**Background**
Water laboratories measure the permanganate index by hand: acid or alkali, permanganate, half an hour in boiling water, oxalate, then a hot titration. They need a bench-top analysis workstation that carries sample cups through this sequence unattended. The maker is a small instrument builder with sheet-metal and machining shops. Assembly is by hand, and there are no injection moulds or casting tools.

**Goals**
- Load at least 50 samples at once and process at least 20 an hour.
- Handle the laboratory's quartz cups, 44 mm in diameter and 104 mm high, with 50 mL of sample. Rated handling payload: 0.5 kg.
- For each sample: 5 mL of acid or alkali, 10 mL of permanganate, 30 minutes in boiling water, 10 mL of oxalate, then titration at 60 to 80 °C with up to 4 mL of permanganate to a colour end point.
- Deliver permanganate in steps of 0.01 mL or finer.
- Let one person load and unload samples from the front without tools.

**Constraints**
- 100 machines a year.
- At most 1,150 mm wide, 800 mm deep and 800 mm high, fittings included. At most 90 kg dry.
- 220 V supply through an IEC C20 inlet, 2,900 W at most. Bath drain: G1/2.
- Steam, acid vapour and reagent spills must not reach the electrics.
- Moving parts within reach of a hand stay within the 150 N and 50 N/cm² of IEC 61010-1. An emergency stop is within reach of the operator.
- Low water in the bath must cut the heating without relying on software.

## Design

**What the sequence asks for**

Twenty samples an hour, each boiling for half an hour, fill 10 bath places. I take 12, which allows 24 an hour, or one cup every 150 s. A filled cup weighs about 0.12 kg, so the 0.5 kg payload governs the handling.

**1. Cups stand in a flat field**

A single-ring carousel for 50 cups at 50 mm pitch is about 800 mm across and takes the whole permitted depth. Straight rows pack better: three racks of 3 × 7 hold 63. One large rack would weigh about 8 kg full; each of the three weighs about 2.6 kg (21 × 93 g plus 0.66 kg). Rows are 56 mm apart because the fingers open front to back. Open, a finger reaches 32 mm from the cup's axis, and the next cup begins at 34.

**2. A boom from the rear, with the lift in a hanging head**

The cups span 695 mm across and 336 mm deep. A bridge carried at both ends needs a rail across the loading opening. I carry the boom from the rear cabinet only and accept the overhang.

- The beam is 80 × 40 × 6 mm aluminium tube, I = (80·40³ − 68·28³)/12 = 302,000 mm⁴. Head and payload (42 N) act 448 mm ahead of the arms, so the beam bends 42·448³/(3·69,000·302,000) = 0.06 mm.
- Boom and head put about 27 N m on two 15 mm rails 160 mm apart: 170 N a rail, shared by two blocks.

Raising the whole boom would lift about 11 kg. Lifting only the gripper moves about 1 kg with payload. It draws a cup 170 mm up, wholly into the head, whose lower edge passes 5.5 mm above the dosing box.

**3. Drives**

| Axis | Travel | Needed | Available |
|---|---|---|---|
| X | 711 mm | 100 N stops 11.8 kg from 250 mm/s in 3.7 mm; 6 mm lie between switch and stop | 2 N m on 70 mm a turn gives 180 N, limited to 100 |
| Y | 344 mm | 26 N gives 4.25 kg 6 m/s² | 0.5 N m on 40 mm a turn gives 78 N before friction; the 6 mm belt sets the 26 N rating |
| Z | 173 mm | about 10 N of weight | 65 N rated; 0.2 N m, lead 4, 35 % efficiency: 110 N stalled, limited to 95 |
| Jaws | 10 mm each | 4.9 N of payload | 15 N through 60° rubber contacts; at friction 0.5 they hold 17 N |
| Dosing slide | 161 mm | moves about 0.2 kg | 26 N |
| Titration arm | 94° | swings level, so only friction and inertia | 0.55 N m after 3:1 |

X, Y and Z have encoders. Z has a power-off brake and the gripper locks itself, so a power cut drops nothing.

**4. The bath**

The tank is folded from 1.5 mm 316 stainless steel and TIG-welded. It holds 25.2 × 22.6 × 7.85 cm = 4.5 L at working level. Three 800 W rods bring that from 20 to 100 °C in about 10 minutes before losses. A fourth rod would break the power limit. Cups stand 53 mm deep in water, with their liquid at 49 mm. The PTFE lid grows 1.2 mm a side when hot and has a gap of 1.8.

A low-water sensor 18 mm above the rods drops the contactor through a switch of its own, without software. A capillary cut-out clipped to one rod backs it up.

**5. Dosing and titration**

Peristaltic pumps suit acid and alkali, but tube wear shifts their volume, so permanganate and oxalate get syringes. A 20 mm bore gives 10 mL in 31.8 mm of the 40 mm stroke. One full step of the 2 mm lead (0.01 mm) is 0.003 mL. Each reagent has its own line, so none reacts in the tubing.

A sliding nozzle serves the dosing seat; a swinging arm brings permanganate to the titration seat, both the first 10 mL and the titrant, and gets out of the gripper's way. A camera sees a white screen through the sample. A heated seat keeps a waiting cup at 60 to 80 °C. Glass pots catch spills in the stirred seats and lift out for washing.

**6. Wet and dry kept apart**

A partition splits the cabinet. Two fans blow room air into the electrical side to keep vapour out. Pumps and bottles stand over trays, and the floor of the wet side has two drain spouts. The boom's slot has a cover beneath it that leaves two 11 mm slits.

**7. Base and guard**

A solid 10 mm steel base plate would weigh 50 kg. I weld a frame of 40 × 40 × 1.5 mm tube and close it with 1.5 mm sheet. The acrylic guard and the cut-out in the base below it leave a front opening 906 × 315 mm for the racks.

**Making, at 100 a year**

- Covers, base and brackets: laser-cut and folded, inside radius one thickness. They need no dedicated tools.
- Carriages, arms and head plates: milled 6061, anodised. Dowels locate the parts that must line up.
- X beam: rail threads drilled in the same set-up as its outline.
- Racks: laser-cut polypropylene, hot-air welded in a jig that pins the cup holes.
- Fingers: milled PPS-GF40, for steam and dilute acid.
- Pistons, nozzle, seats and collars: turned. Drip trays: vacuum-formed.
- Bought: rails, motors, belts, gripper, pumps, valves, heaters, castors, drag chains and hose fittings.

**Cables and hoses**

Drag chains of radius 48 and 38 mm serve X and Y. The gripper's 4 mm cable hangs in a loop of radius 24. Ties hold the boom's cables off the slot's edges. Water and waste connections sit on an apron under the rear edge.

**Assembly**

1. Weld and coat the base; fit castors and hose fittings.
2. Bolt on the posts; install partition, pumps and electrics.
3. Fit the X beam, rails, belt, carriage and slot cover.
4. Leak-test and fit the tank, then the seats and swing drive.
5. Lower the cabinet shell, lid and bath deck; fit the dosing slide.
6. Build boom and head on the bench; mount them.
7. Lay the remaining cables and lines; close the rear.
8. Fit guard and racks; teach positions and calibrate the pumps.

For service, bottles come out by a rear hatch. The rear cover comes off round a fixed mains panel. The cup support lifts out for descaling, and a new titrant line is pushed through a fixed sleeve with the deck in place.

**Check against the brief**

- 100 a year: no injection mould or casting tool is needed; the hours of hand assembly are to be tested.
- 50 samples: met, 63.
- 20 an hour: the bath allows 24. Six transfers of about 20 s, or seven by way of the heated seat, fit in 150 s; titration time is to be tested.
- Cups, and loading from the front without tools: met. Cups of 44 mm stand in 45 mm holes, and a loaded rack, 107 mm high and held by no screw, comes out through the 315 mm opening.
- Payload 0.5 kg: grip calculated at 17 N against 4.9; wet friction to be tested.
- Reagent doses: met in volume; 10 mL fits one stroke, and the syringe refills before titration.
- Steady boiling with a full bath, titration temperature and colour end point: to be tested.
- 0.01 mL steps: to be tested. The syringe steps by 0.003 mL, but a drop that falls freely from the 1.6 mm line is about 0.02 mL, so smaller doses must be thrown off by a fast pulse. If that fails, the arm needs a finer tip.
- Size: met. 1,024 mm wide with the stop button, 692 deep with drain valve and a castor turned out, 696 high.
- 90 kg: estimates run from 70 to 79 kg; to be weighed.
- 2,900 W: to be tested. All heaters together would take 2,520 W and leave 380 for the 24 V supply, whose losses at its full 350 W output could take the total past the limit. The controller therefore keeps the band heater off while the rods are on, which leaves the supply 500 W; whether the heated seat then stays at 60 to 80 °C is to be tested.
- C20 inlet and G1/2 drain: met; the inlet is rated 16 A for 13.2, and the drain valve's outlet is G1/2.
- Protection of the electrics: to be tested with steam and spills. The head and boom are open below, so bath steam can reach their slot sensors and motors, which must become sealed types.
- 150 N: met at the front as a steady force, at 100 N on X, 75 on Y and about 105 on Z (95 from the screw, the rest weight). With 125 N on X, X and Y together would give 146, a thin margin. The X current limit of 100 N makes that 125 and still stops the boom in 3.7 mm. All three axes at once would give 163, so the controller must never run Z with X or Y. Missed at the rear: the syringes push with up to 200 N, and the hatch opens without tools. It needs a switch that stops them, which isn't in the model yet. The blow of the moving boom is to be tested.
- 50 N/cm²: not yet shown. With the screw's full 110 N and the empty gripper's weight, one finger tip alone (2.14 cm²) would press with 54 N/cm². The Z current limit holds the screw to 95 N, which with the 5 N of weight gives 100 N: 23 N/cm² on both tips and 47 on one. That is only 6 % under the limit and the screw's efficiency is an estimate, so this force is to be measured, and the current limit lowered to suit, before release. On X and Y, 125 N needs 2.5 cm² of contact; the head's edges are still to be checked for that.
- Emergency stop: met, on the left side near the front.
- Low-water cut-out: met; the sensor's switch is in the circuit of the contactor's coil.

Trade-offs I accept: X and Y have no brakes, so a stopped head can be pushed off a hand. Y has a switch only at the rear; at the front it relies on a software limit and a rubber stop. Some plugs with equal pin counts fit each other's sockets and carry labels. Labels won't do for the low-water sensor and the stop button, since a wrong plug there could keep the heating on over a dry bath or put the emergency stop out of action: each has a plug and socket that mate with no others on the boards (Micro-Fit 3.0 and Mini-Fit Jr.), at the cost of two more types to stock.

design.py (build123d, millimetres) builds the pieces and their assembly, and ends with product, the parts list, where each made piece names the folder of its shop programs. Its other words: bodies: what moves as one, the first standing still; joins: how the copies of a body hold; joints: a tree, each at 0 in the pose drawn; stops: copies that meet at the end of a range; couples: gears, screws, belts and cables; springs: their two ends; cables: drawn only; order: each copy with the way it comes from, and how far; show: about six seconds of the product at work; yearly: how many are made in a year; spec: the ratings, loads, sizes and flows of such a product; drives: what moves each axis; tools: tool points with their payload; unit: two parts of one bought reducer or screw. Part 1 of 7:

FILE: design.py
"""Permanganate index workstation: a boom, a hanging head and a gripper carry sample cups between three racks, a boiling bath and the dosing seats."""
import math
from collections import Counter

from build123d import *


UP, DOWN, FRONT, REAR, LEFT, RIGHT = (0, 0, 1), (0, 0, -1), (0, -1, 0), (0, 1, 0), (-1, 0, 0), (1, 0, 0)
BOTH = (-1, 1)


def grid(first, second):
    return [(a, b) for a in first for b in second]


def pair(half, middle=0):
    return (middle - half, middle + half)


def row(count, pitch, middle=0):
    return [middle + (k - (count - 1) / 2) * pitch for k in range(count)]


def ring(radius, angles, middle=(0, 0)):
    return [(middle[0] + radius * math.cos(math.radians(a)), middle[1] + radius * math.sin(math.radians(a))) for a in angles]


def around(spots, offsets):
    return [(a + u, b + v) for a, b in spots for u, v in offsets]


# ---------------------------------------------------------------- standard sizes
G_HALF = 20.955  # pipe thread G1/2
PITCH = {3: 0.5, 4: 0.7, 5: 0.8, 6: 1, 10: 1.5, 12: 1.5, 16: 1.5, 22: 1, G_HALF: 1.814}
CLEAR = {3: 3.4, 4: 4.5, 5: 5.5, 6: 6.6, 10: 10.5, 16: 16.5, 22: 22.3}
COUNTERBORE = {3: (6.5, 3), 4: (8, 4.5), 5: (10, 5.5)}
CLINCH_HOLE, STANDOFF_HOLE = {3: 4.2, 4: 5.4}, {3: 4.2, 4: 7.1}
SHEET, PANEL, THIN, CHASSIS, PLATE = 1.5, 1.2, 1, 2, 6  # sheet and plate thicknesses; every bend has an inside radius of one thickness
EDGE_BREAK, HAND_WINDOW = 0.25, 60  # on what is too large to tumble: tube ends, outlines, and windows and vents with a rim over this length
NEMA17_HOLES, NEMA17_PILOT, NEMA17_DEPTH = grid(pair(15.5), pair(15.5)), 22, 4.5  # NEMA 17 face
NEMA23_HOLES, NEMA23_PILOT = grid(pair(23.57), pair(23.57)), 38.1  # NEMA 23 face
# Profile rails: width, height, screw; block width, length, height, underside, hole spots, screw, thread depth
RAIL_15 = dict(w=15, h=15, screw=4, seat=9.7, block_w=34, block_l=61.4, top=28, under=4.3, spots=grid(pair(13), pair(13)), tap=4, depth=5)
RAIL_12_WIDE = dict(w=24, h=8, screw=4, seat=3.5, block_w=40, block_l=46, top=14, under=3, spots=grid(pair(7.5), pair(14)), tap=3, depth=3.6)
RAIL_12 = dict(w=12, h=8, screw=3, seat=3.5, block_w=27, block_l=45, top=13, under=3, spots=grid(pair(10), pair(10)), tap=3, depth=3.5)
SHORT_RAIL_L, SHORT_RAIL_HOLES = 230, row(9, 25)
GT2_R, GT2_BIG_R, GT2_BACK, GT2_W, GT2_PLANE = 6.1, 18.85, 0.8, 6, 18.5  # tip radii of 20 and 60 teeth; belt plane ahead of the motor face
HTD_PITCH, HTD_TEETH, HTD_R, HTD_RIM, HTD_BACK, HTD_W, HTD_PULLEY_W = 5, 14, 10.55, 13, 1.7, 15, 21  # HTD 5M; the boom reflects 30 times the rotor's inertia
CLAMP_SPOTS, CLAMP_T = grid(pair(8), pair(6)), 4  # toothed GT2 clamp plate
BUFFER_D, SENSOR_SPOTS, FLAG_SPOTS, FLAG_GAP, FLAG_L = 10, pair(9), grid(pair(6), [7.5]), 5.5, 20
STOP_PIN_D, STOP_PIN_H, DOWEL_D, SHAFT_FLAT = 14, 20, 3, 0.5
CHAIN_H, CHAIN_PITCH, CHAIN_WALL, CHAIN_END_L, CHAIN_HOLES = 15, 20, 3.5, 26, grid((10, 20), [0])  # drag chains, 10 high inside
BEARING_625, BEARING_696, BEARING_6800 = (5, 8.5, 16), (6, 8.9, 15), (10, 12.9, 19)  # bore, inner ring, outside
BEARING_W, IDLER_W = 5, 9
SEAT_PRESS, PIN_PRESS, SLIP_FIT = 0.01, 0.02, 0.02  # taken off bearing seats, dowel holes and sliding shafts

# ---------------------------------------------------------------- base
WIDTH, DEPTH = 1000, 640
CASTOR_H, CASTOR_PLATE, CASTOR_PAD_T, WHEEL_R, WHEEL_TRAIL = 82, 4.5, 8, 29, 41
CASTORS, CASTOR_HOLES = grid(pair(410), (62, DEPTH - 62)), grid(pair(35), pair(35))
TUBE, TUBE_WALL = 40, 1.5  # frame
FRAME_Z = CASTOR_H + CASTOR_PAD_T
FLOOR_Z = FRAME_Z + TUBE
LEDGE = FLOOR_Z + SHEET
SKIRT_Z, RACK_H = 85, 87
DECK, TOP = LEDGE + RACK_H, 565
INSIDE = WIDTH / 2 - SHEET
RAIL_Y = pair(DEPTH / 2 - SHEET - TUBE / 2, DEPTH / 2)
CROSS_X = (-INSIDE + TUBE / 2, -200, 90, INSIDE - TUBE / 2)
CROSS_L = DEPTH - 2 * (SHEET + TUBE)
MOUTH, BEVEL_X, BEVEL_Y = 453, 378, 41  # the cheeks are bevelled from the mouth toward the racks
RIGHT_CHEEK_X, STRIP_Y = 459, 36
WELL = (124, 457, 60, 488)  # opening in the floor under the bath
FLOOR_WAYS, FLOOR_WAY_D, CROSS_WAY_D = [(-130, 545), (40, 511)], 30, 26  # cables and liquid lines pass under the floor apart
OUTLET, OUTLET_D, FLOOR_STUD = (418, 288), 16, (-240, 560)  # way for the overflow's hose, earth
SPOUTS, SPOUT_D, SPOUT_WALL = grid([-51], (510, 585)), 16, 1.5  # they drain the wet bay's floor short of the partition, and end below the cables
SERVICE_Z, APRON = 62, (112, 352, 44)  # all hoses are connected on an apron under the rear edge: its left, right and foot
WATER_INLET, SEAT_OUTLET, DRAIN_OUTLET, WASTE_OUTLET, OVERFLOW_OUTLET = grid(row(5, 48, sum(APRON[:2]) / 2), [SERVICE_Z])
OUTLETS = [SEAT_OUTLET, WASTE_OUTLET, OVERFLOW_OUTLET, DRAIN_OUTLET]
STOP_BUTTON, CHEEK_WINDOW = (190, 170), (-454, -390, 120, 470)  # on the left side, in reach from the racks; wired from below
WELL_FAN, WELL_FAN_SIZE, WELL_FAN_HOLES = (420, 235), (50, 10), grid(pair(20), pair(20))  # blows room air past the seats and out at the rear

# ---------------------------------------------------------------- cabinet and guard
CAB_Y, CAB_HALF = 490, 494
CABINET = Pos(0, CAB_Y, LEDGE)
CAB_D, CAB_H, CAB_IN = DEPTH - CAB_Y - THIN, TOP - LEDGE, CAB_HALF - PANEL
CAB_FOOT, CAB_FOOT_X, RETURN = 13, (-372, 112), 20
CAB_FOOT_SPOTS = grid((-330, -130, 40), [-7.5])
LID_SLOT, SLIT, SLOT_COVER_H, SLOT_COVER_LAP = (-427, 447, 52.5, 117.5), 11, 15, 20  # a cover leaves two slits too narrow for a finger
SLOT_COVER_SPOTS = grid((LID_SLOT[0] - SLOT_COVER_LAP / 2, LID_SLOT[1] + SLOT_COVER_LAP / 2), [sum(LID_SLOT[2:]) / 2])
POST_T, POST_Y, POST_D, POST_TOP_D = 12, 16, 120, 60  # posts
POST_X, POST_H = CAB_IN - POST_T / 2, CAB_H - PANEL
POST_FOOT_Y, POST_TOP_Y, POST_NOTCH = (16, 78), (12, 36), (44, POST_H - 20)  # the slot cover slides in through the notch
POST_SIDE_SPOTS = [(30, 36), (104, 36), (104, 170), (38, 412)]
TROUGH_Z, TROUGH_Y, TROUGH_LIP, TROUGH_END = 221, (4.5, 147), 8.5, 128
TROUGH_POST_SPOTS, TROUGH_WALL_SPOTS, TROUGH_WAYS = grid((61, 103), [TROUGH_Z + 12]), grid([-11], (34, 102)), grid([-450], row(3, 42, 82))
REAR_SIDE_SPOTS, REAR_TOP_SPOTS = grid(pair(CAB_HALF - 11), (30, 215, 400)), grid((-300, 0, 300), [CAB_H - 11])  # rear
HATCH, HATCH_SPOTS = (-45, 470, 25, 250), grid((95, 400), (14, 261))
FANS, FAN_SIZE, FAN_HOLES = [(-410, 135), (-310, 135)], (80, 25), grid(pair(35.75), pair(35.75))  # they blow inward, which keeps steam and acid vapour out
INLET, INLET_HOLES = (-130, 45), grid(pair(21), [0])
CUT_OUT, HOST_SOCKET, PANEL_STUD, COVER_STUD, SHELL_STUD = (-110, 150), (-176, 70), (-170, 30), (-225, 50), (-484, 290)
MAINS_WINDOW, MAINS_LAP, MAINS_Y = (-196, -68, 10, 208), 7, POST_Y + 130  # the rear cover comes off round a fixed panel with inlet, breaker, cut-out and host socket
MAINS_FACE, MAINS_FIX_Z, MAINS_PILLAR = MAINS_Y + CHASSIS, (35, 190), (-188, 15)
GUARD_HALF, GUARD_Y, GUARD_T, GUARD_BAND, GUARD_R = 492, 15, 5, 118, 25
GUARD_FRONT_T = 10  # 30 N on the band leaves it clear of the head
GUARD_H = TOP - DECK
GUARD_TAB_Y, GUARD_TAB_L, GUARD_TAB_H = 75, 30, 6  # each side drops into a slot in its cheek
GUARD_STRIP_W, GUARD_SCREW_X, GUARD_SCREW_Z = 26, 474, row(3, 136, 172)

# ---------------------------------------------------------------- racks and cups
RACK_W, RACK_D, RACK_Y, RACK_WALL, RACK_END = 161.5, 432, 44, 3, 5
RACK_X = row(3, 162.5, -130.5)
COLUMNS, ROWS, CUP_HOLE = row(3, 50), row(7, 56, 224), 45
RACK_GUIDE_Z, GRIP_SLOT, GRIP_SLOT_Z = 35, (85, 11), 9
RACK_DOMES, DOME_SLOT, DOME_MOUTH, DOME_SEAT = [(25, 84), (-25, 408)], 8, 18, (4.8, 8.8)  # two button heads in the floor locate each rack
CUP_D, CUP_H, CUP_WALL = 44, 104, 1.2
CUP_Z = LEDGE + RACK_WALL  # every place holds its cup at this height
TOOL_X, TOOL_Y = RACK_X[2] + COLUMNS[0], RACK_Y + ROWS[0]

# ---------------------------------------------------------------- X axis
X_WORK, X_TRIP, X_OVERRUN = (-325, 370), 2, 8  # the outer cup places; beyond them the limit switches, then the stops. Braking takes 3.7
X_RANGE, X_Z, BEAM_X = (X_WORK[0] - X_OVERRUN, X_WORK[1] + X_OVERRUN), 460, -8
X_AXIS = Pos(0, CAB_Y + POST_Y, X_Z)
X_BEAM_T, X_BEAM_H, X_RAIL_Z, X_RAIL_MID, X_RAIL_L = 10, 196, pair(80), 12, 880
X_RAIL_HOLES, X_RAIL_THREAD, X_BLOCK_X = row(15, 60), 8.5, pair(45)
X_BEAM_SCREW_Z, X_DOWEL_Z = row(4, 56), 56
X_MOTOR_X, X_IDLER_X, X_BELT_Y, X_SPACER_L = -449, 458, 15, 25
X_IDLER_RIM = 15.5  # the belt rides on the plain idler on the tips of its teeth; the flanges reach past its back
X_PLATE_SPOTS, X_FLAG_Z = grid(pair(15), pair(41)), -35
X_SENSOR_X = [BEAM_X + x + s * (X_TRIP + FLAG_L / 2) for x, s in zip(X_WORK, BOTH)]
X_RAIL_PINS = grid(row(4, 260, X_RAIL_MID), [z - (RAIL_15["w"] + DOWEL_D) / 2 for z in X_RAIL_Z])  # each rail is pushed down on a row of pins
CARRIAGE_T, ARM_T, ARM_D = 10, 10, 62
CARRIAGE = X_AXIS * Pos(BEAM_X, RAIL_15["top"], 0)
ARM_SCREW_Z, ARM_WINDOW = (-45, 20, 76), (8, ARM_D - 8, 86.5, 107)
ARM_DOWEL_Z, ARM_LEAD_IN, DOWEL_SLOT = (50, -12), 1, (7, 5 + SLIP_FIT)  # of each pair of dowels, the second stands in a slot
CABLE_TIE_W, CABLE_TIE_T, CABLE_TIE_LOCK = 2.5, 1, 4.5
ARM_TIE_HOLE, ARM_TIE_Y, ARM_TIE_Z = 4.5, ARM_WINDOW[1] - 1.8, (78, 120)  # below and above the lid's rear slit, the boom's cables are tied to the arms
X_CLAMP_T, X_CLAMP_SPOTS, X_CLAMP_FIX = 16, grid(row(3, 35), (-23.5, -3)), grid(pair(17.5), [HTD_R - 6])
X_CLAMP_L, X_CLAMP_W, X_CLAMP_TEETH, X_CLAMP_Y = 82, 27, 16, X_BELT_Y - RAIL_15["top"]
X_CHANNEL_W, X_GROOVE_L, X_GROOVE_W, X_GROOVE_DEPTH = HTD_W + 0.8, HTD_W + 2, 3.2, HTD_BACK + 2.2
X_STOPS = [(BEAM_X + x + s * (X_CLAMP_L + STOP_PIN_D) / 2, 0) for x, s in zip(X_RANGE, BOTH)]
X_CHAIN_W, X_CHAIN_R, X_CHAIN_LINKS, X_CHAIN_Y, X_CHAIN_ENDS = 37, 48, 28, 616.5, (20, 47)  # fixed and moving end
X_CHAIN_FLOOR = LEDGE + TROUGH_Z + SHEET
X_CHAIN_SPOTS, X_CHAIN_SHELF = grid((20, 32), [-24]), X_CHAIN_FLOOR + 2 * X_CHAIN_R

# ---------------------------------------------------------------- boom and Y axis
BOOM_W, BOOM_H, BOOM_BEVEL, BOOM_Y, BOOM_L, BOOM_Z = 200, 120, 20, 10, 625, 576
HANGER_L, BEAM_W, BEAM_H, BEAM_WALL, BEAM_Y = 70, 80, 40, 6, (14, 630)  # inside of the boom
BEAM_Z = BOOM_Z + SHEET + HANGER_L
BOOM = Pos(BEAM_X, 0, BEAM_Z)
ARM_Y = CAB_Y + POST_Y + RAIL_15["top"] + CARRIAGE_T
ARM_SPOTS, ARM_DOWELS = grid(pair(16, ARM_D / 2), pair(9, BEAM_H / 2)), grid(pair(23.5, ARM_D / 2), [BEAM_H / 2])
SHIM_T = 0.5  # the fork is wider than the beam by a shim, which is picked from 0.2 to 0.8 to suit the tube
ARM_X = (-(BEAM_W + ARM_T) / 2 - SHIM_T, (BEAM_W + ARM_T) / 2)
HANGERS, COVER_SCREW_Y, COVER_SCREW_Z = grid((-28, 14), [20]) + grid(pair(28), [622]), row(4, 180, 330), 10
Y_RANGE, Y_RAIL_MID, Y_RAIL_L, Y_RAIL_HOLES, Y_BLOCK_Y = (-4, 340), 260, 470, row(12, 40), (-36, 13)
Y_CARRIAGE_T, Y_CARRIAGE_Y = 10, (-59, 37)
Y_STOPS = [(-30 * s, TOOL_Y + edge + y + s * STOP_PIN_D / 2) for edge, y, s in zip(Y_CARRIAGE_Y, Y_RANGE, BOTH)]
Y_CARRIAGE_Z = -RAIL_12_WIDE["top"] - Y_CARRIAGE_T
Y_CARRIAGE = BOOM * Pos(0, TOOL_Y, Y_CARRIAGE_Z)
Y_MOTOR_Y, Y_IDLER_Y, Y_BELT_X, Y_BELT_Z = 520, 26, -BEAM_W / 2 - GT2_PLANE, Y_CARRIAGE_Z - GT2_BACK - GT2_R
Y_MOTOR_FIX, Y_IDLER_FIX = grid(pair(11), (12, 28)), grid([-1], (12, 28))
Y_FLAG, Y_CLAMP_Y, Y_CHAIN_SPOTS = (-29, -11), -20, grid([-53], pair(7, 2))
Y_SENSOR = (Y_FLAG[0], RACK_Y + ROWS[-1] + 1 + Y_FLAG[1] + FLAG_L / 2)  # switches 1 behind the last row
Y_CHAIN_W, Y_CHAIN_R, Y_CHAIN_LINKS, Y_CHAIN_X, Y_CHAIN_ENDS = 22, 38, 15, -83, (253, 88)
Y_CHAIN_FLOOR = BOOM_Z + SHEET
Y_CHAIN_SHELF = Y_CHAIN_FLOOR + 2 * Y_CHAIN_R

# ---------------------------------------------------------------- head, Z axis and gripper
HEAD_Z, HEAD_H, HEAD_X, HEAD_Y, HEAD_BEVEL = 303, 261, (-40, 98), (-65, 47), 15
HEAD = Pos(TOOL_X, TOOL_Y, HEAD_Z)
SPINE_T, HEAD_FLOOR_T, HEAD_FLOOR_Z, HEAD_LID_T = 10, 8, 1, 12  # inside of the head
SPINE_Y, HEAD_LID_Z = HEAD_Y[1] - SPINE_T, HEAD_H - HEAD_LID_T
SPINE_SCREW_X, NECK_SCREW_X, NECK_DOWEL_X = (-32, 40, 86), (-4, 19, 42), 7.5
NECK_SCREW_Z = BEAM_Z + Y_CARRIAGE_Z + Y_CARRIAGE_T / 2 - HEAD_Z
HEAD_COVER_SPOTS, HEAD_GLAND = grid([SPINE_Y + SPINE_T / 2], (30, 130, 230)), (-24, -44)
Z_RANGE, Z_RAIL_X, Z_RAIL_MID, Z_BLOCK_Z, Z_SCREW_X, Z_FLAG_X = (-171, 2), 34, 127, 210, 73, 58
Z_SLIDE_T, Z_SLIDE_Z, GRIP_PLATE_T = 9, (-20, 27), 8
Z_SLIDE_Y = SPINE_Y - RAIL_12["top"] - Z_SLIDE_T
Z_SLIDE_FIX, Z_NUT_SPOTS = (Z_RAIL_X, 51.5), ring(10, (45, 135, 225, 315))
Z_BUFFER = (48, Z_SLIDE_Y + Z_SLIDE_T / 2)
SPINE_DOWEL_X, Z_MOTOR_DOWEL_X, Z_SLIDE_DOWEL_X, GRIPPER_DOWELS, DOWEL_DEPTH = (32, 77), pair(4.5, Z_SCREW_X), (24, 59.5), grid(pair(8), [0]), 8
HEAD_SLOT = (4.5, DOWEL_D + SLIP_FIT)  # of each pair of dowels in the head, the left one stands in a slot
Z_SEAT_D, Z_RING_H, Z_KEEPERS = BEARING_696[2] - SEAT_PRESS, 2, grid([Z_SCREW_X], pair(10.2))
Z_FOOT_SEAT_D, Z_FOOT_FLOAT = BEARING_696[2] + SLIP_FIT, 1  # the foot bearing is pressed on the screw and slides in the floor
Z_MOTOR_Z, Z_COUPLING_Z, Z_MOTOR_FIX, COUPLING_SPOTS = 303, 267, pair(12, Z_SCREW_X), grid([0], (4.5, 20.5))
Z_MOTOR_L, Z_BRAKE_L = 30, 42
GRIPPER_H, JAW_H, JAW_RANGE, JAW_SPOTS, GRIPPER_SPOTS = 80, 8, (-6, 4), grid(pair(6), [15]), grid(pair(8), pair(10))
GRIPPER = HEAD * Pos(0, 0, Z_BLOCK_Z - GRIP_PLATE_T / 2 - GRIPPER_H)
PINION_R = 3
FINGER_W, FINGER_L, FINGER_FOOT, FINGER_VEE = 33, 26.5, 5, 30
PAD_D, PAD_HOLE, PAD_L, PAD_PROUD, PAD_SQUEEZE, GRIP_L = 5, 4.7, 25, 1, 0.2, 14
PAD_SPOTS = ring((CUP_D + PAD_D) / 2 - PAD_SQUEEZE, pair(FINGER_VEE, 90))
LIFT = 170  # a carried cup is drawn wholly into the head

# ---------------------------------------------------------------- bath
BATH_X, BATH_Y = 262, 205
BATH = Pos(BATH_X, BATH_Y, FRAME_Z)
BATH_H, SURROUND = DECK - FRAME_Z, (118 - BATH_X, 458 - BATH_X, RACK_Y - BATH_Y, CAB_Y - BATH_Y)
BATH_PLACES, BATH_LID = grid(row(4, 60), row(3, 75)), (258, 248, 6)
TANK_X, TANK_Y, TANK_Z, TANK_RIM = 126, 113, 18, (-139, 139, -134, 146)  # inside of the bath; the rim roofs the heaters' terminals
TANK_TOP = BATH_H - BATH_LID[2]
TANK_WALL_H, SEAL_Z = TANK_TOP - SHEET, FRAME_Z + TANK_TOP
SPONGE_T, SPONGE_W = 6, 6  # closed-cell silicone sponge, stuck under the deck and squeezed by a quarter
TANK_FEET, GASKET_T, GASKET_SET = grid(pair(TANK_X - 9), pair(70)), 1.5, 1.25
LID_PINS, LID_GAP, BATH_HOLE = [(0, -121), (-100, 121), (100, 121)], 1.8, 47  # the hot lid grows 1.2 a side, along three grooves that point at its middle
HEATERS, OVERFLOW, FEED, TANK_STUD = grid(row(3, 60), [35]), (37.5, 106), (-37.5, 108), (-85, 139)  # the feed falls in from above the overflow's sill
(PROBE, CAPILLARY), PROBE_L = grid(pair(100), [38]), 60  # the probe lies just under a cup, across the tank from the feed and 20 below low water
ROD_D, BULB_D, BULB_L, BULB_Y = 10, 4, 70, 25  # the cut-out's bulb lies on top of the right rod, and is dry before any rod is
TANK_DRAIN, TANK_INLET, SUPPORT_NOTCH = (DRAIN_OUTLET[0] - BATH_X, 37.5), (93, -37.5), (114, 53)
DRAIN_D, DRAIN_NECK, DRAIN_DROP, PORT_DEPTH = 10, 13.5, 28, 14  # drain tube, weld end of its elbow, and its axis below the tank; how far a tube goes into a fitting
STANDPIPE, STANDPIPE_D, STANDPIPE_H, STANDPIPE_Z, CLIP_Z = (169, -39), 30, 76, 44, 77
LEVEL, LOW_WATER = OVERFLOW[1] - 8, (OVERFLOW[0], 58)  # the working level is read on the standpipe; low water, 18 above the rods, in the tank itself
HOSE_D, SPIGOT_L, RELIEF, CONE_D, TUBE_STOP = 6, 12.5, 2.5, 8.1, 7  # ISO 8434-1 L6 port
SURROUND_SPOTS, SURROUND_FEET = grid((-110, 20), [110]), grid((-100, 80), [SURROUND[2] + 10])

# ---------------------------------------------------------------- seats behind the bath
DOSE_X, SEAT_Y, HOLD_DX, RINSE_DX, TITRATE_DX, SWING_DX, SWING_R = 247, 411, -79, 49, 103, 176, 80
WASTE_SPOTS, WASTE_D, WASTE_BORE = [(RINSE_DX, 0), (SWING_DX, -SWING_R)], 36, 30
WASTE_HOSE_D, WASTE_STEM_L, WASTE_DROP, WASTE_LEG = 8, 40, 7, 22  # the three stems end in fittings under the base
STATION_T, STATION_POST = 3, 22  # under the deck
STATION_Z = FRAME_Z - SHEET + STATION_POST + STATION_T
STATION = Pos(DOSE_X, SEAT_Y, STATION_Z)
STATION_SPOTS = [(-105, -28), (-105, 28), (RINSE_DX, -28), (201, -50), (SWING_DX, 62)]
STIRRERS, SEAT_HOLES, STIR_MOTOR_HOLES = grid((0, TITRATE_DX), [0]), ring(24, (90, 210, 330)), grid(pair(10), [0])
HOLD_HOLES, HOLD_SPACER_L, HOLD_D, HOLD_DRAIN_L, HOLD_EARTH = ring(16, (90, 210, 330)), 8, 56, 48, [(0, 6.5)]
HOLD_H = SEAL_Z - STATION_Z - HOLD_SPACER_L
LINER_D, LINER_WALL, LINER_H, LINER_RIM = 50, 2, 89, 56  # a glass pot in each stirred seat keeps spills from motor and camera, and lifts out by its rim to be washed
LINER_Z, STIR_SEAT_H, SEAT_SEAL_D = CUP_Z - LINER_WALL - STATION_Z, 33, LINER_D - SPONGE_W / 2
DISC_Z, DISC_H, MAGNETS = 5, 12, grid(pair(10), [0])
CAMERA_Y, CAMERA_Z, LAMP_X, CAMERA_FEET = 51, 49, pair(28), grid(pair(25), [12])  # it looks through the sample at half its depth
SCREEN_Y = -33
CAMERA_HOLES, LAMP_HOLES = [(-10, -10), (10, 10)], grid([0], pair(15))

# ---------------------------------------------------------------- titration arm
SWING_RANGE, SWING_POST_L, SWING_CENTRES = (-2, 92), 55, 52.4  # drive; the centres suit a belt of 94 teeth
SWING_Z = STATION_Z + SWING_POST_L + PLATE
SWING = Pos(DOSE_X + SWING_DX, SEAT_Y, SWING_Z)
SWING_POSTS, HOUSING_HOLES, HOUSING_H = grid(pair(26.5), (-20.5, 70.5)), ring(14, (30, 150, 270)), 30
SWING_SHAFT_D, SWING_FOOT_Z, SWING_PIN_R, SWING_PIN_D, SWING_COLLAR_H = 10, -47.5, 16, 3, 8
SWING_STOP = ring(SWING_PIN_R, [90 + SWING_RANGE[1] + 2 * math.degrees(math.asin((SWING_PIN_D + BUFFER_D) / 4 / SWING_PIN_R))])[0]
LINE_D, LINE_HOLE, LINE_WAY_D, WATER_LINE_D = 1.6, 1.5, 10, 3.2  # each line is drawn tight into its nozzle
LINE_BEND, SLEEVE_D = 5, 4  # least radius of a line; the titrant line is pushed from the wet bay to the arm through a PTFE sleeve of bore 2.5
SUCTION_D = 2.5  # the syringes fill through PTFE tube of bore 1.5, so that they draw no bubbles; the other reagent lines have a bore of 1
SWING_ARM_Z, SWING_ARM_W, SWING_HUB, SWING_BORES = 236, 16, 9, (6.5, 6)
SWING_ARM_H, TITRANT_KEEPER, TITRANT_KEEPER_FIX = 20.5, (-76, -12), [(-66, -4.7), (-22, 4.7)]
TITRANT_GROOVES = [(0, -SWING_R, 18), (0, -9.5, 15.5), (0, -4.5, 11.5), (3 - SWING_R, -SWING_R, 13.6)]  # from, to and floor: deeper where the line bends
TITRANT_GROOVE_W = 3
SWING_TOP = SWING_ARM_Z + SWING_HUB - SWING_Z
SWING_FLATS = ((SWING_FOOT_Z, SWING_FOOT_Z + SWING_COLLAR_H), (-14.5, -6.5), (SWING_TOP - 8, SWING_TOP))  # for flag collar, pulley and arm

# ---------------------------------------------------------------- dosing slide
DOSER = Pos(DOSE_X, CAB_Y - PLATE, 250)
DOSE_BOX, DOSE_SLOT = (-121, 210, -34, DECK - 250, 47.5), (218, 15)  # left, right, front, foot and top of its box
DOSE_RANGE, DOSE_RAIL_MID, DOSE_MOTOR_X, DOSE_IDLER_X = (-81, 80), 3, 178, -107  # drive
DOSE_SLIDE_T, DOSE_LEDGE, DOSE_FLAG = 9, 19.5, (34, -22)
DOSE_BELT_Y, DOSE_BELT_Z = PLATE - GT2_PLANE, DOSE_LEDGE + GT2_BACK + GT2_R
DOSE_SLIDE_X = (-23.5, DOSE_FLAG[0] + 11)
DOSE_STOPS = [(x + edge + s * STOP_PIN_D / 2, -14) for x, edge, s in zip(DOSE_RANGE, DOSE_SLIDE_X, BOTH)]
DOSE_SENSOR, DOSE_WAY = (DOSE_FLAG[0] + DOSE_RANGE[0] + 1 - FLAG_L / 2, DOSE_FLAG[1]), (150, -14)
DOSE_FIX, DOSE_BOX_SPOTS = [(-82, 39), (138, 39), (-97, -22), (193, -22)], grid([PLATE / 2], (-22, 12))
DOSE_ARM_W, DOSE_ARM_T, DOSE_ARM_ROOT, DOSE_ARM_FIX = 35, 13, 23, grid(pair(13), [0])
NOZZLE_D, NOZZLE_HEAD, NOZZLE_SEAT = 10, 12, 4
LINE_GROOVE, KEEPER_L, KEEPER_T, DOSE_WAY_D = (8, 3), 14, 2, 14  # a screwed clip presses a sponge pad onto the three lines
LINE_CLIP_FIX, LINE_CLIP_REACH, ARM_CLIP_Y = grid(pair(7.5), [0]), 7.5, -17.5
LINE_HOLDER, LINE_HOLDER_W, LINE_HOLDER_T, LINE_HOLDER_FIX, LINE_LANE = (32, 38.5), 30, 7, grid(pair(9), [0]), -26.5
DOSE_ARM_Y = -RAIL_12["top"] - DOSE_SLIDE_T
DOSE_REACH, NOZZLES = CAB_Y - PLATE + DOSE_ARM_Y - SEAT_Y, ring(3.2, (30, 270, 150))  # 5.5 apart, so that their drops don't meet

# ---------------------------------------------------------------- electrical bay
PARTITION_X, ELECTRIC_HALF = -62, 215
ELECTRIC = CABINET * Pos(PARTITION_X - ELECTRIC_HALF, POST_Y, 0)
ELECTRIC_FIX_Z, PARTITION_FEET, PARTITION_WAYS = (105, 195), grid([-11], (55, 98)), [(40, 110)]
SUPPLY, SUPPLY_HOLES, SUPPLY_FIX = (-87.5, 25), grid(pair(75), [-2.5]), grid((-165, -95), [52])
DRIVERS, DRIVER_HOLES = grid(row(3, 40, -138), [134]), grid([0], pair(56))
CONTROLLER, CONTROLLER_SIZE, VALVE_BOARD, VALVE_BOARD_SIZE = (7, 161), (150, 100), (7, 76), (150, 60)
BOARD_T, BOARD_POST, BOARD_INSET = 1.6, 10, 5
CONTROLLER_HOLES = grid(row(3, CONTROLLER_SIZE[0] / 2 - BOARD_INSET), pair(CONTROLLER_SIZE[1] / 2 - BOARD_INSET))
VALVE_BOARD_HOLES = grid(pair(VALVE_BOARD_SIZE[0] / 2 - BOARD_INSET), pair(VALVE_BOARD_SIZE[1] / 2 - BOARD_INSET)) + [(0, 0)]
CONTROLLER_SOCKETS = {"logic supply": (56, -41), "fans": (40, -41), "link out": (24, -41), "drivers": (56, 41), "gripper": (36, 41), "host": (-20, 41), "stirrer 1": (-12, -41), "stirrer 2": (-27, -41),
                      **dict(zip(("swing motor", "syringe 1", "syringe 2", "dosing motor"), grid([-66], row(4, 22))))}
VALVE_BOARD_SOCKETS = {**dict(zip(("pumps", "valves", "dosing sensor", "Z sensor", "Y sensor", "link in", "X right", "X left"), grid(row(8, 16), [22]))),
                       **dict(zip(("relays", "stop", "lamps", "seat probe", "level", "swing sensor", "probe", "valve supply"), grid(row(8, 16), [-22]))),
                       "syringe homes": (-68, 8), "low water": (-68, -8)}
DIN_RAIL, DIN_RAIL_L, DIN_HOLES, BREAKER_X, CONTACTOR_X, TERMINALS_X = (160, 160), 60, grid(pair(9), [0]), 111, 148, 180
BREAKER_W, BREAKER_RISE, DIN_NOSE = 36, 71, 45  # two modules to DIN 43880; a bracket brings the nose, with lever and test button, out through the mains panel
MAINS_SPOTS, MAINS_PILLAR_L = grid([PARTITION_X - 12], MAINS_FIX_Z) + [MAINS_PILLAR], MAINS_Y - POST_Y
RELAYS, RELAY_HOLES, EARTH_STUD = grid((115, 166), [70]), grid([0], pair(24)), (60, 22)

# ---------------------------------------------------------------- wet bay
PUMP_HALF, PUMP_H, PUMP_Y = 86, 210, 72
PUMPS = CABINET * Pos(PARTITION_X + PANEL + PUMP_HALF, PUMP_Y, 0)
PUMP_FEET, PUMP_TIE = grid((-55, 25), [-13]), (-13, 170)
PERISTALTICS, PERISTALTIC_HOLES = grid([55], row(3, 60, 118)), grid(pair(24.25), [0])
SYRINGE_X, SYRINGE_Y, SYRINGE_Z, SYRINGE_FIX_X = (-56, -4), 23, 202, pair(10)  # valve on top, so that air leaves first
PUMP_WAY, PUMP_WAY_D, SLEEVE_MOUTH = (sum(SYRINGE_X) / 2, 138), 20, (27, 148)
CAP_H, CAP_R, CAP_FLAT, CAP_PLUG, FLANGE_H, FLANGE_SEAT, BLOCK_HALF = 12, 22.5, 19, 8, 17, 7, 22
BARREL_BORE, BARREL_D, BARREL_L, CUSHION_GAP, STROKE, PISTON_L = 20, 25, 80, 2, 40, 18  # 10 mL is 31.8 of stroke
SEAL_GROOVE_D, SEAL_GROOVE = 17, (2.5, 5.1)  # from the wet face; plug and piston both seal in the bore, whatever the barrel's length
PISTON_GROOVE_D = 16.6  # the sliding ring is squeezed by 15 %, the plug's by 25
CUFF_D, CUFF_BARB_D, CUFF_GROOVE = 9, 10.2, (14, 16.8)  # the bellows' cuff sits in a groove behind the piston
BELLOWS_WAY_D, BELLOWS_FOOT_T, BELLOWS_FOOT_SET = 13, 1, 0.8  # its foot is squeezed between the flange and the motor's pilot
FLANGE_Z, PISTON_Z = CAP_H + BARREL_L + CUSHION_GAP - FLANGE_SEAT, CAP_H + CAP_PLUG + 0.4 + STROKE
PORT_Z, VALVE_FIX_X, FLANGE_FIX_Z, ACTUATOR_L = 6, pair(8), 10.6, 34
TIES, TIE_L = grid(pair(17.5), [0]), FLANGE_Z - CAP_H  # two tie rods take the piston's thrust
ROD_TAIL_D, GUIDE_T, GUIDE_FACE, GUIDE_PIN_D, GUIDE_PIN_L, GUIDE_SLOT_W = 5, 8, 15, 5, 21, 5.3  # a block on each rod's tail, whose pin runs in a slot of the panel
ACTUATOR_FOOT_Z, HOME_DX, HOME_GAP = SYRINGE_Z - FLANGE_Z - FLANGE_H - ACTUATOR_L, 11, 0.6  # on flat mild steel the sensor is sure to 1.2
SYRINGE_HOMES = grid([x + HOME_DX for x in SYRINGE_X], [ACTUATOR_FOOT_Z - 5.5])  # each sensor sees its block over the last 5 of the stroke
BOTTLE_TRAY, BOTTLE_TRAY_SIZE, PUMP_TRAY, PUMP_TRAY_SIZE, TRAY_WALL, TRAY_DRAFT = (299, 75), (354, 142, 46), (31, 108), (178, 70, 15), 2, 3
BOTTLE_D, BOTTLE_H = 77, 175
LITRE_SIZE, LITRE_BOTTLES, SMALL_BOTTLE = (71, 125, 180), grid(row(3, 78, -50), [0]), (128, 24)  # 63 samples take 0.32 L of acid, 0.63 of oxalate, about 0.9 of permanganate
BOTTLES = [*LITRE_BOTTLES, SMALL_BOTTLE]


# ================================================================ features
def on(way, level, spots, datum=Location(), along=None):
    """Places on the face that looks toward way and lies at level; spots are (x, y), (x, z) or (y, z)."""
    k = [abs(v) for v in way].index(1)
    return [datum * Plane((*s[:k], level, *s[k:]), along or (REAR if k == 0 else RIGHT), way).location for s in spots]


def flat(z):
    return Plane.XY.offset(z)


def front(y):
    return Plane.XZ.offset(-y)


def side(x):
    return Plane.YZ.offset(x)


def outline(points):
    """A closed sketch through corners (u, v), or (u, v, radius) where they are rounded."""
    corners = []
    for a, b, c in zip(points[-1:] + points[:-1], points, points[1:] + points[:1]):
        p, radius = Vector(*b[:2]), b[2] if len(b) > 2 else 0
        u, v = (Vector(*a[:2]) - p).normalized(), (Vector(*c[:2]) - p).normalized()
        half = math.acos(u.dot(v)) / 2
        reach = radius / math.tan(half)
        corners.append((p + u * reach, p + (u + v).normalized() * (radius / math.sin(half) - radius), p + v * reach) if radius else (p,))
    edges = []
    for this, following in zip(corners, corners[1:] + corners[:1]):
        edges += [Edge.make_three_point_arc(*this)] if len(this) == 3 else []
        edges += [Edge.make_line(this[-1], following[0])] if (this[-1] - following[0]).length > 1e-6 else []
    face = Face(Wire(edges))
    return face if face.normal_at().Z > 0 else -face


def oblong(u0, u1, v0, v1, radius=0):
    return outline([(u0, v0, radius), (u1, v0, radius), (u1, v1, radius), (u0, v1, radius)])


def folded(points, t):
    """The section of bent sheet: points run along one face, and the metal lies to their left."""
    line = [Vector(*p) for p in points]
    lefts = [Vector(0, 0, 1).cross(b - a).normalized() for a, b in zip(line, line[1:])]
    near, far = [], []
    for k, p in enumerate(line):
        a, b = lefts[max(k - 1, 0)], lefts[min(k, len(lefts) - 1)]
        q, turn = p + (a + b) * (t / (1 + a.dot(b))), a.cross(b).Z
        radii = (0, 0) if abs(turn) < 1e-9 else (2 * t, t) if turn > 0 else (t, 2 * t)
        near.append((p.X, p.Y, radii[0]))
        far.append((q.X, q.Y, radii[1]))
    return outline(near + far[::-1])


def flange(a, b, z, drop, t):
    """Folds a flange down from the edge a to b of a sheet whose top is at z and which lies to the left of that edge."""
    run = Vector(*b) - Vector(*a)
    extrude(Plane((*a, 0), run.cross(Vector(0, 0, 1)), -run) * folded([(2 * t, z - drop), (2 * t, z), (0, z)], t), -run.length)


def break_edges(sheet, t, size, only=lambda edge: True):
    """Chamfers a sheet's outline and windows on both faces; holes for screws and clinch parts stay sharp, and so do short flange ends in a seam. Size 0 leaves it as the laser cuts it."""
    if size:
        bend = lambda face: face.geom_type == GeomType.CYLINDER and any(edge.length > 2 * t for edge in face.edges().filter_by(GeomType.LINE))
        skins = [face for face in sheet.faces() if bend(face) or 2 * face.area > t * sum(edge.length for edge in face.edges())]
        rims = Counter(edge for face in skins for wire in (face.outer_wire(), *(w for w in face.inner_wires() if w.length > HAND_WINDOW)) for edge in wire.edges())
        chamfer([edge for edge, count in rims.items() if count == 1 and only(edge)], size)


def block(x0, x1, y0, y1, z0, z1, mode=Mode.ADD):
    with Locations(((x0 + x1) / 2, (y0 + y1) / 2, (z0 + z1) / 2)):
        Box(abs(x1 - x0), abs(y1 - y0), abs(z1 - z0), mode=mode)


def bosses(way, level, spots, d, height):
    with Locations(*on(way, level, spots)):
        Cylinder(d / 2, height, align=(Align.CENTER, Align.CENTER, Align.MIN))


def holes(way, level, spots, d, depth):
    with Locations(*on(way, level, spots)):
        Cylinder(d / 2, depth, align=(Align.CENTER, Align.CENTER, Align.MAX), mode=Mode.SUBTRACT)


def tapped(way, level, spots, m, depth):
    """Blind threads, drilled three pitches deeper."""
    holes(way, level, spots, m, depth)
    holes(way, level, spots, m - PITCH[m], depth + 3 * PITCH[m])


def counterbored(way, level, spots, m, depth):
    with Locations(*on(way, level, spots)):
        CounterBoreHole(CLEAR[m] / 2, COUNTERBORE[m][0] / 2, COUNTERBORE[m][1], depth)


def slots(way, level, spots, length, width, depth, along=None):
    slot = oblong(-length / 2, length / 2, -width / 2, width / 2, width / 2)
    extrude([place * slot for place in on(way, level, spots, along=along)], -depth, mode=Mode.SUBTRACT)


def turned(points, mode=Mode.ADD):
    revolve(Plane.XZ * outline(points), Axis.Z, mode=mode)


def hexagon(across, z0, z1):
    extrude(flat(z0) * outline(ring(across / math.sqrt(3), range(0, 360, 60))), z1 - z0)


def laid_along_y(spots):
    return [(v, u) for u, v in spots]


def shifted(spots, du, dv):
    return around(spots, [(du, dv)])


CENTRE = [(0, 0)]


# ================================================================ base
def frame_tube(plane, length):
    extrude(plane * oblong(*pair(TUBE / 2), 0, TUBE, 2 * TUBE_WALL), length / 2, both=True)
    extrude(plane * oblong(*pair(TUBE / 2 - TUBE_WALL), TUBE_WALL, TUBE - TUBE_WALL, TUBE_WALL), length / 2, both=True, mode=Mode.SUBTRACT)
    chamfer(faces().filter_by(plane).edges(), EDGE_BREAK)


def make_frame_rail():
    with BuildPart() as rail:
        frame_tube(Plane.YZ, 2 * INSIDE - 4)
    return rail.part


def make_cross_tube():
    with BuildPart() as tube:
        frame_tube(Plane.XZ, CROSS_L)
        holes(RIGHT, TUBE / 2, [(y - DEPTH / 2, TUBE / 2) for x, y in FLOOR_WAYS], CROSS_WAY_D, TUBE)
    return tube.part


def make_end_tube():
    """Carries a post; the driver reaches its screws through the lower wall."""
    spots = grid([POST_X - CROSS_X[-1]], [s * (CAB_Y + POST_Y + y - DEPTH / 2) for y in POST_FOOT_Y for s in BOTH])
    with BuildPart() as tube:
        frame_tube(Plane.XZ, CROSS_L)
        holes(UP, TUBE, spots, CLEAR[6], TUBE_WALL)
        holes(DOWN, 0, spots, 12, TUBE_WALL)
    return tube.part


def make_castor_pad():
    with BuildPart() as pad:
        extrude(oblong(-48, 64, -46, 46, 5), CASTOR_PAD_T)
        holes(UP, CASTOR_PAD_T, CASTOR_HOLES, 6, CASTOR_PAD_T)
        holes(UP, CASTOR_PAD_T, CENTRE, 56, CASTOR_PAD_T)
    return pad.part


def bevel_x(y):
    return MOUTH - y * (MOUTH - BEVEL_X) / BEVEL_Y


def make_skirt(edge_break=EDGE_BREAK):
    half, ledge, height = WIDTH / 2, LEDGE - SKIRT_Z, DECK - SKIRT_Z
    with BuildPart() as skirt:
        extrude(folded([(-half, DEPTH), (-half, 0), (half, 0), (half, DEPTH)], SHEET), height)
        block(-MOUTH, MOUTH, 0, SHEET, ledge, height, Mode.SUBTRACT)
        block(-half, half, CAB_Y, DEPTH, ledge, height, Mode.SUBTRACT)
        holes(LEFT, -half, shifted([STOP_BUTTON], 0, -SKIRT_Z), CLEAR[22], SHEET)
        break_edges(skirt, SHEET, edge_break)
    return skirt.part


DOME_SPOTS = around(grid(RACK_X, [RACK_Y]), RACK_DOMES)
FLOOR_NUT_SPOTS = [*DOME_SPOTS, *shifted(CAB_FOOT_SPOTS, 0, CAB_Y), *shifted(PARTITION_FEET, PARTITION_X, CAB_Y), *shifted(PUMP_FEET, PUMPS.position.X, PUMPS.position.Y)]
POST_FOOT_SPOTS = grid(pair(POST_X), [CAB_Y + POST_Y + y for y in POST_FOOT_Y])


def make_floor(edge_break=EDGE_BREAK):
    channel = [(bevel_x(y) - 1, y) for y in (0, STRIP_Y + 0.3)]
    left, right, foot = APRON
    with BuildPart() as floor:
        extrude(side(-INSIDE) * folded([(SHEET, 0), (DEPTH - SHEET, 0), (DEPTH - SHEET, SKIRT_Z - FLOOR_Z)], SHEET), 2 * INSIDE)
        fillet(floor.edges().filter_by(Axis.Z).group_by(Axis.Y)[0], 2)
        extrude(outline(channel + [(-x, y) for x, y in channel[::-1]]), SHEET, mode=Mode.SUBTRACT)
        extrude(oblong(*WELL, 4), SHEET, mode=Mode.SUBTRACT)
        extrude(oblong(*CHEEK_WINDOW, 10), SHEET, mode=Mode.SUBTRACT)
        extrude(front(DEPTH) * Pos(0, -FLOOR_Z) * outline([(left, SKIRT_Z), (left, foot, 8), (right, foot, 8), (right, SKIRT_Z)]), SHEET)
        holes(REAR, DEPTH, shifted(OUTLETS, 0, -FLOOR_Z), CLEAR[16], SHEET)
        holes(REAR, DEPTH, shifted([WATER_INLET], 0, -FLOOR_Z), CLEAR[10], SHEET)
        holes(UP, SHEET, SPOUTS, SPOUT_D + 0.2, SHEET)
        holes(UP, SHEET, FLOOR_NUT_SPOTS, CLINCH_HOLE[4], SHEET)
        holes(UP, SHEET, POST_FOOT_SPOTS, CLEAR[6], SHEET)
        holes(UP, SHEET, shifted(SURROUND_FEET, BATH_X, BATH_Y), CLEAR[4], SHEET)
        holes(UP, SHEET, [FLOOR_STUD], 4, SHEET)
        holes(UP, SHEET, FLOOR_WAYS, FLOOR_WAY_D, SHEET)
        break_edges(floor, SHEET, edge_break)
    return floor.part


def make_floor_spout():
    """Welded in flush with the floor."""
    return spacer(SPOUT_D, SPOUT_D - 2 * SPOUT_WALL, LEDGE - SKIRT_Z)


def make_front_strip():
    corners = [(bevel_x(y) - 2, y, 1) for y in (SHEET + 0.2, STRIP_Y)]
    with BuildPart() as strip:
        extrude(outline(corners + [(-x, y, r) for x, y, r in corners[::-1]]), SHEET)
    return strip.part


def make_well_plate(edge_break=EDGE_BREAK):
    """Closes the base under the bath, and carries the tank and the seats."""
    left, right = CROSS_X[2], CROSS_X[3] - 8
    notch, fan = (CASTORS[2][0] - 51, CASTORS[2][1] + 49), shifted([WELL_FAN], -BATH_X, -BATH_Y)
    corners = [(left, RAIL_Y[0]), (notch[0], RAIL_Y[0]), notch, (right, notch[1]), (right, CAB_Y + 8), (left, CAB_Y + 8)]
    with BuildPart() as plate:
        extrude(outline([(x - BATH_X, y - BATH_Y, 5) for x, y in corners]), -SHEET)
        holes(UP, 0, TANK_FEET, CLEAR[4], SHEET)
        holes(UP, 0, shifted(STATION_SPOTS, DOSE_X - BATH_X, SEAT_Y - BATH_Y), STANDOFF_HOLE[4], SHEET)
        holes(UP, 0, shifted([OUTLET], -BATH_X, -BATH_Y), OUTLET_D, SHEET)
        holes(UP, 0, at_seats(WASTE_SPOTS + [(HOLD_DX, 0)]) + SURROUND_FEET, 12, SHEET)
        holes(UP, 0, around(fan, WELL_FAN_HOLES), CLEAR[4], SHEET)
        for y in row(5, 8):  # fan grille
            slots(UP, 0, shifted(fan, 0, y), 2 * round(math.sqrt(22**2 - y**2)), 5, SHEET)
        slots(UP, 0, shifted([TANK_DRAIN], 0, 12), 54, 24, SHEET, along=REAR)
        break_edges(plate, SHEET, edge_break)
    return plate.part


def cheek(hand, wall_x):
    """The raised side of the base, from its outer front corner; hand is -1 on the left."""
    bend, slant = 2 * SHEET, math.atan2(BEVEL_Y, MOUTH - BEVEL_X)
    fold_x = lambda y: bevel_x(y) + bend / math.sin(slant)
    spot = lambda x, y, *radius: (hand * (x - WIDTH / 2), y, *radius)
    start_y, end_y = bend + 0.1, BEVEL_Y + 1.8
    corner, wall = spot(fold_x(end_y), end_y), spot(wall_x + bend, end_y)
    inner = [corner] if hand < 0 else [corner, wall]
    rear = (inner[-1][0], CAB_Y)
    extrude(flat(RACK_H) * outline([spot(INSIDE, SHEET, 2), spot(fold_x(SHEET), SHEET), *inner, rear, spot(INSIDE, CAB_Y)]), -SHEET)
    for edge in ([spot(fold_x(start_y), start_y), corner], [(rear[0], end_y + 2 * bend * (hand > 0)), rear]):
        flange(*edge[::-hand], RACK_H, RACK_H, SHEET)
    tab_x = spot(GUARD_HALF - GUARD_T / 2, 0)[0]
    extrude(flat(RACK_H) * oblong(*pair(GUARD_T / 2 + 0.5, tab_x), *pair(GUARD_TAB_L / 2 + 1.5, GUARD_TAB_Y), 1), -SHEET, mode=Mode.SUBTRACT)

def make_left_cheek(edge_break=EDGE_BREAK):
    off_the_corner = lambda edge: abs(edge.center().Y - BEVEL_Y) > 4 * SHEET
    with BuildPart() as part:
        cheek(-1, BEVEL_X)
        break_edges(part, SHEET, edge_break, only=off_the_corner)
    return part.part


CLIP_SPOT = (BATH_Y + STANDPIPE[1], FRAME_Z + CLIP_Z)


def make_right_cheek(edge_break=EDGE_BREAK):
    with BuildPart() as part:
        cheek(1, RIGHT_CHEEK_X)
        holes(LEFT, RIGHT_CHEEK_X - WIDTH / 2, [(CLIP_SPOT[0], CLIP_SPOT[1] - LEDGE)], CLINCH_HOLE[4], SHEET)
        break_edges(part, SHEET, edge_break, only=lambda edge: edge.length > 10)
    return part.part


# ================================================================ cabinet
GUARD_SPOTS = grid(pair(GUARD_SCREW_X), [RACK_H + z for z in GUARD_SCREW_Z])
SHELL_SIDE_SPOTS = shifted(POST_SIDE_SPOTS, POST_Y, 0)
LID_SPOTS = grid(pair(POST_X), [POST_Y + y for y in POST_TOP_Y])


def behind_doser(spots):
    return shifted(spots, DOSE_X, DOSER.position.Z - LEDGE)


def make_cabinet_shell(edge_break=EDGE_BREAK):
    back, inner = CAB_D, CAB_HALF - RETURN
    motor = behind_doser([(DOSE_MOTOR_X, DOSE_BELT_Z)])[0]
    with BuildPart() as shell:
        extrude(folded([(-inner, back), (-CAB_HALF, back), (-CAB_HALF, 0), (CAB_HALF, 0), (CAB_HALF, back), (inner, back)], PANEL), CAB_H)
        block(CAB_FOOT_X[0] - 2, CAB_FOOT_X[1] + 2, 0, PANEL, 0, 3 * PANEL, Mode.SUBTRACT)
        extrude(side(CAB_FOOT_X[0]) * folded([(-CAB_FOOT, 0), (PANEL, 0), (PANEL, 4 * PANEL)], PANEL), CAB_FOOT_X[1] - CAB_FOOT_X[0])
        holes(UP, PANEL, CAB_FOOT_SPOTS, CLEAR[4], PANEL)
        holes(FRONT, 0, GUARD_SPOTS + behind_doser(DOSE_FIX), CLINCH_HOLE[4], PANEL)
        holes(FRONT, 0, shifted(SURROUND_SPOTS, BATH_X, FRAME_Z - LEDGE), CLEAR[4], PANEL)
        holes(FRONT, 0, behind_doser([DOSE_WAY]), DOSE_WAY_D + 6, PANEL)
        holes(FRONT, 0, behind_doser([(DOSE_IDLER_X, DOSE_BELT_Z)]), 7, PANEL)
        extrude(front(PANEL) * oblong(*pair(22, motor[0]), motor[1] - 22, motor[1] + 21.2, 2), PANEL, mode=Mode.SUBTRACT)
        holes(REAR, back, REAR_SIDE_SPOTS, CLINCH_HOLE[4], PANEL)
        holes(REAR, back, [SHELL_STUD], 4, PANEL)
        holes(RIGHT, CAB_HALF, SHELL_SIDE_SPOTS, CLEAR[4], 2 * CAB_HALF)
        break_edges(shell, PANEL, edge_break)
    return shell.part


def make_cabinet_lid(edge_break=EDGE_BREAK):
    near, far, inner = 3 * PANEL, CAB_D - 2 * PANEL, CAB_HALF - RETURN - 1
    with BuildPart() as lid:
        extrude(oblong(*pair(CAB_IN - 0.2), near, far), -PANEL)
        flange((-inner, near), (inner, near), 0, 12, PANEL)
        flange((inner, far), (-inner, far), 0, RETURN, PANEL)
        extrude(oblong(*LID_SLOT, 3), -PANEL, mode=Mode.SUBTRACT)
        holes(UP, 0, LID_SPOTS + SLOT_COVER_SPOTS, CLEAR[4], PANEL)
        holes(REAR, CAB_D, shifted(REAR_TOP_SPOTS, 0, -CAB_H), CLINCH_HOLE[4], PANEL)
        break_edges(lid, PANEL, edge_break, only=lambda edge: edge.length > RETURN)
    return lid.part


def make_slot_cover(edge_break=EDGE_BREAK):
    """Hangs under the lid's slot, and passes through the windows of the boom's arms."""
    left, right, near, far = LID_SLOT[0] - SLOT_COVER_LAP, LID_SLOT[1] + SLOT_COVER_LAP, LID_SLOT[2] + SLIT, LID_SLOT[3] - SLIT
    with BuildPart() as cover:
        extrude(side(left) * folded([(far, -SLOT_COVER_H), (far, 0), (near, 0), (near, -SLOT_COVER_H)], CHASSIS), right - left)
        holes(UP, 0, SLOT_COVER_SPOTS, CLINCH_HOLE[4], CHASSIS)
        break_edges(cover, CHASSIS, edge_break)
    return cover.part


def make_rear_cover(edge_break=EDGE_BREAK):
    with BuildPart() as cover:
        extrude(front(0) * oblong(*pair(CAB_HALF - 2), 0, CAB_H, 2), -THIN)
        extrude(front(0) * oblong(*HATCH, 8), -THIN, mode=Mode.SUBTRACT)
        extrude(front(0) * oblong(*MAINS_WINDOW, 3), -THIN, mode=Mode.SUBTRACT)
        holes(FRONT, 0, REAR_SIDE_SPOTS + REAR_TOP_SPOTS + around(FANS, FAN_HOLES), CLEAR[4], THIN)
        holes(FRONT, 0, HATCH_SPOTS, CLINCH_HOLE[4], THIN)
        holes(FRONT, 0, [COVER_STUD], 4, THIN)
        for z in row(9, 8):  # fan grilles
            slots(FRONT, 0, shifted(FANS, 0, z), 2 * round(math.sqrt(38**2 - z**2)), 5, THIN)
        slots(FRONT, 0, grid(row(20, 10, -355), [40]), 50, 5, THIN, along=UP)  # air outlet
        break_edges(cover, THIN, edge_break)
    return cover.part


def make_mains_panel():
    """Stays on the partition and a pillar when the rear cover comes off. Its leads are all plugged on."""
    left, right, foot, top = MAINS_WINDOW
    t = CHASSIS
    with BuildPart() as panel:
        extrude(front(0) * oblong(left - MAINS_LAP, right + MAINS_LAP, foot - MAINS_LAP, top + MAINS_LAP, 3), -t)
        extrude(front(0) * oblong(*pair(16, INLET[0]), *pair(26, INLET[1]), 2), -t, mode=Mode.SUBTRACT)
        extrude(front(0) * oblong(*pair(BREAKER_W / 2 + 0.8, ELECTRIC.position.X + BREAKER_X), *pair(DIN_NOSE / 2 + 0.8, DIN_RAIL[1]), 1), -t, mode=Mode.SUBTRACT)
        holes(FRONT, 0, MAINS_SPOTS, CLEAR[4], t)
        holes(FRONT, 0, around([INLET], INLET_HOLES), CLINCH_HOLE[3], t)
        holes(FRONT, 0, [HOST_SOCKET], CLEAR[22], t)
        holes(FRONT, 0, [CUT_OUT], CLEAR[10], t)
        holes(FRONT, 0, [PANEL_STUD], 4, t)
    return panel.part
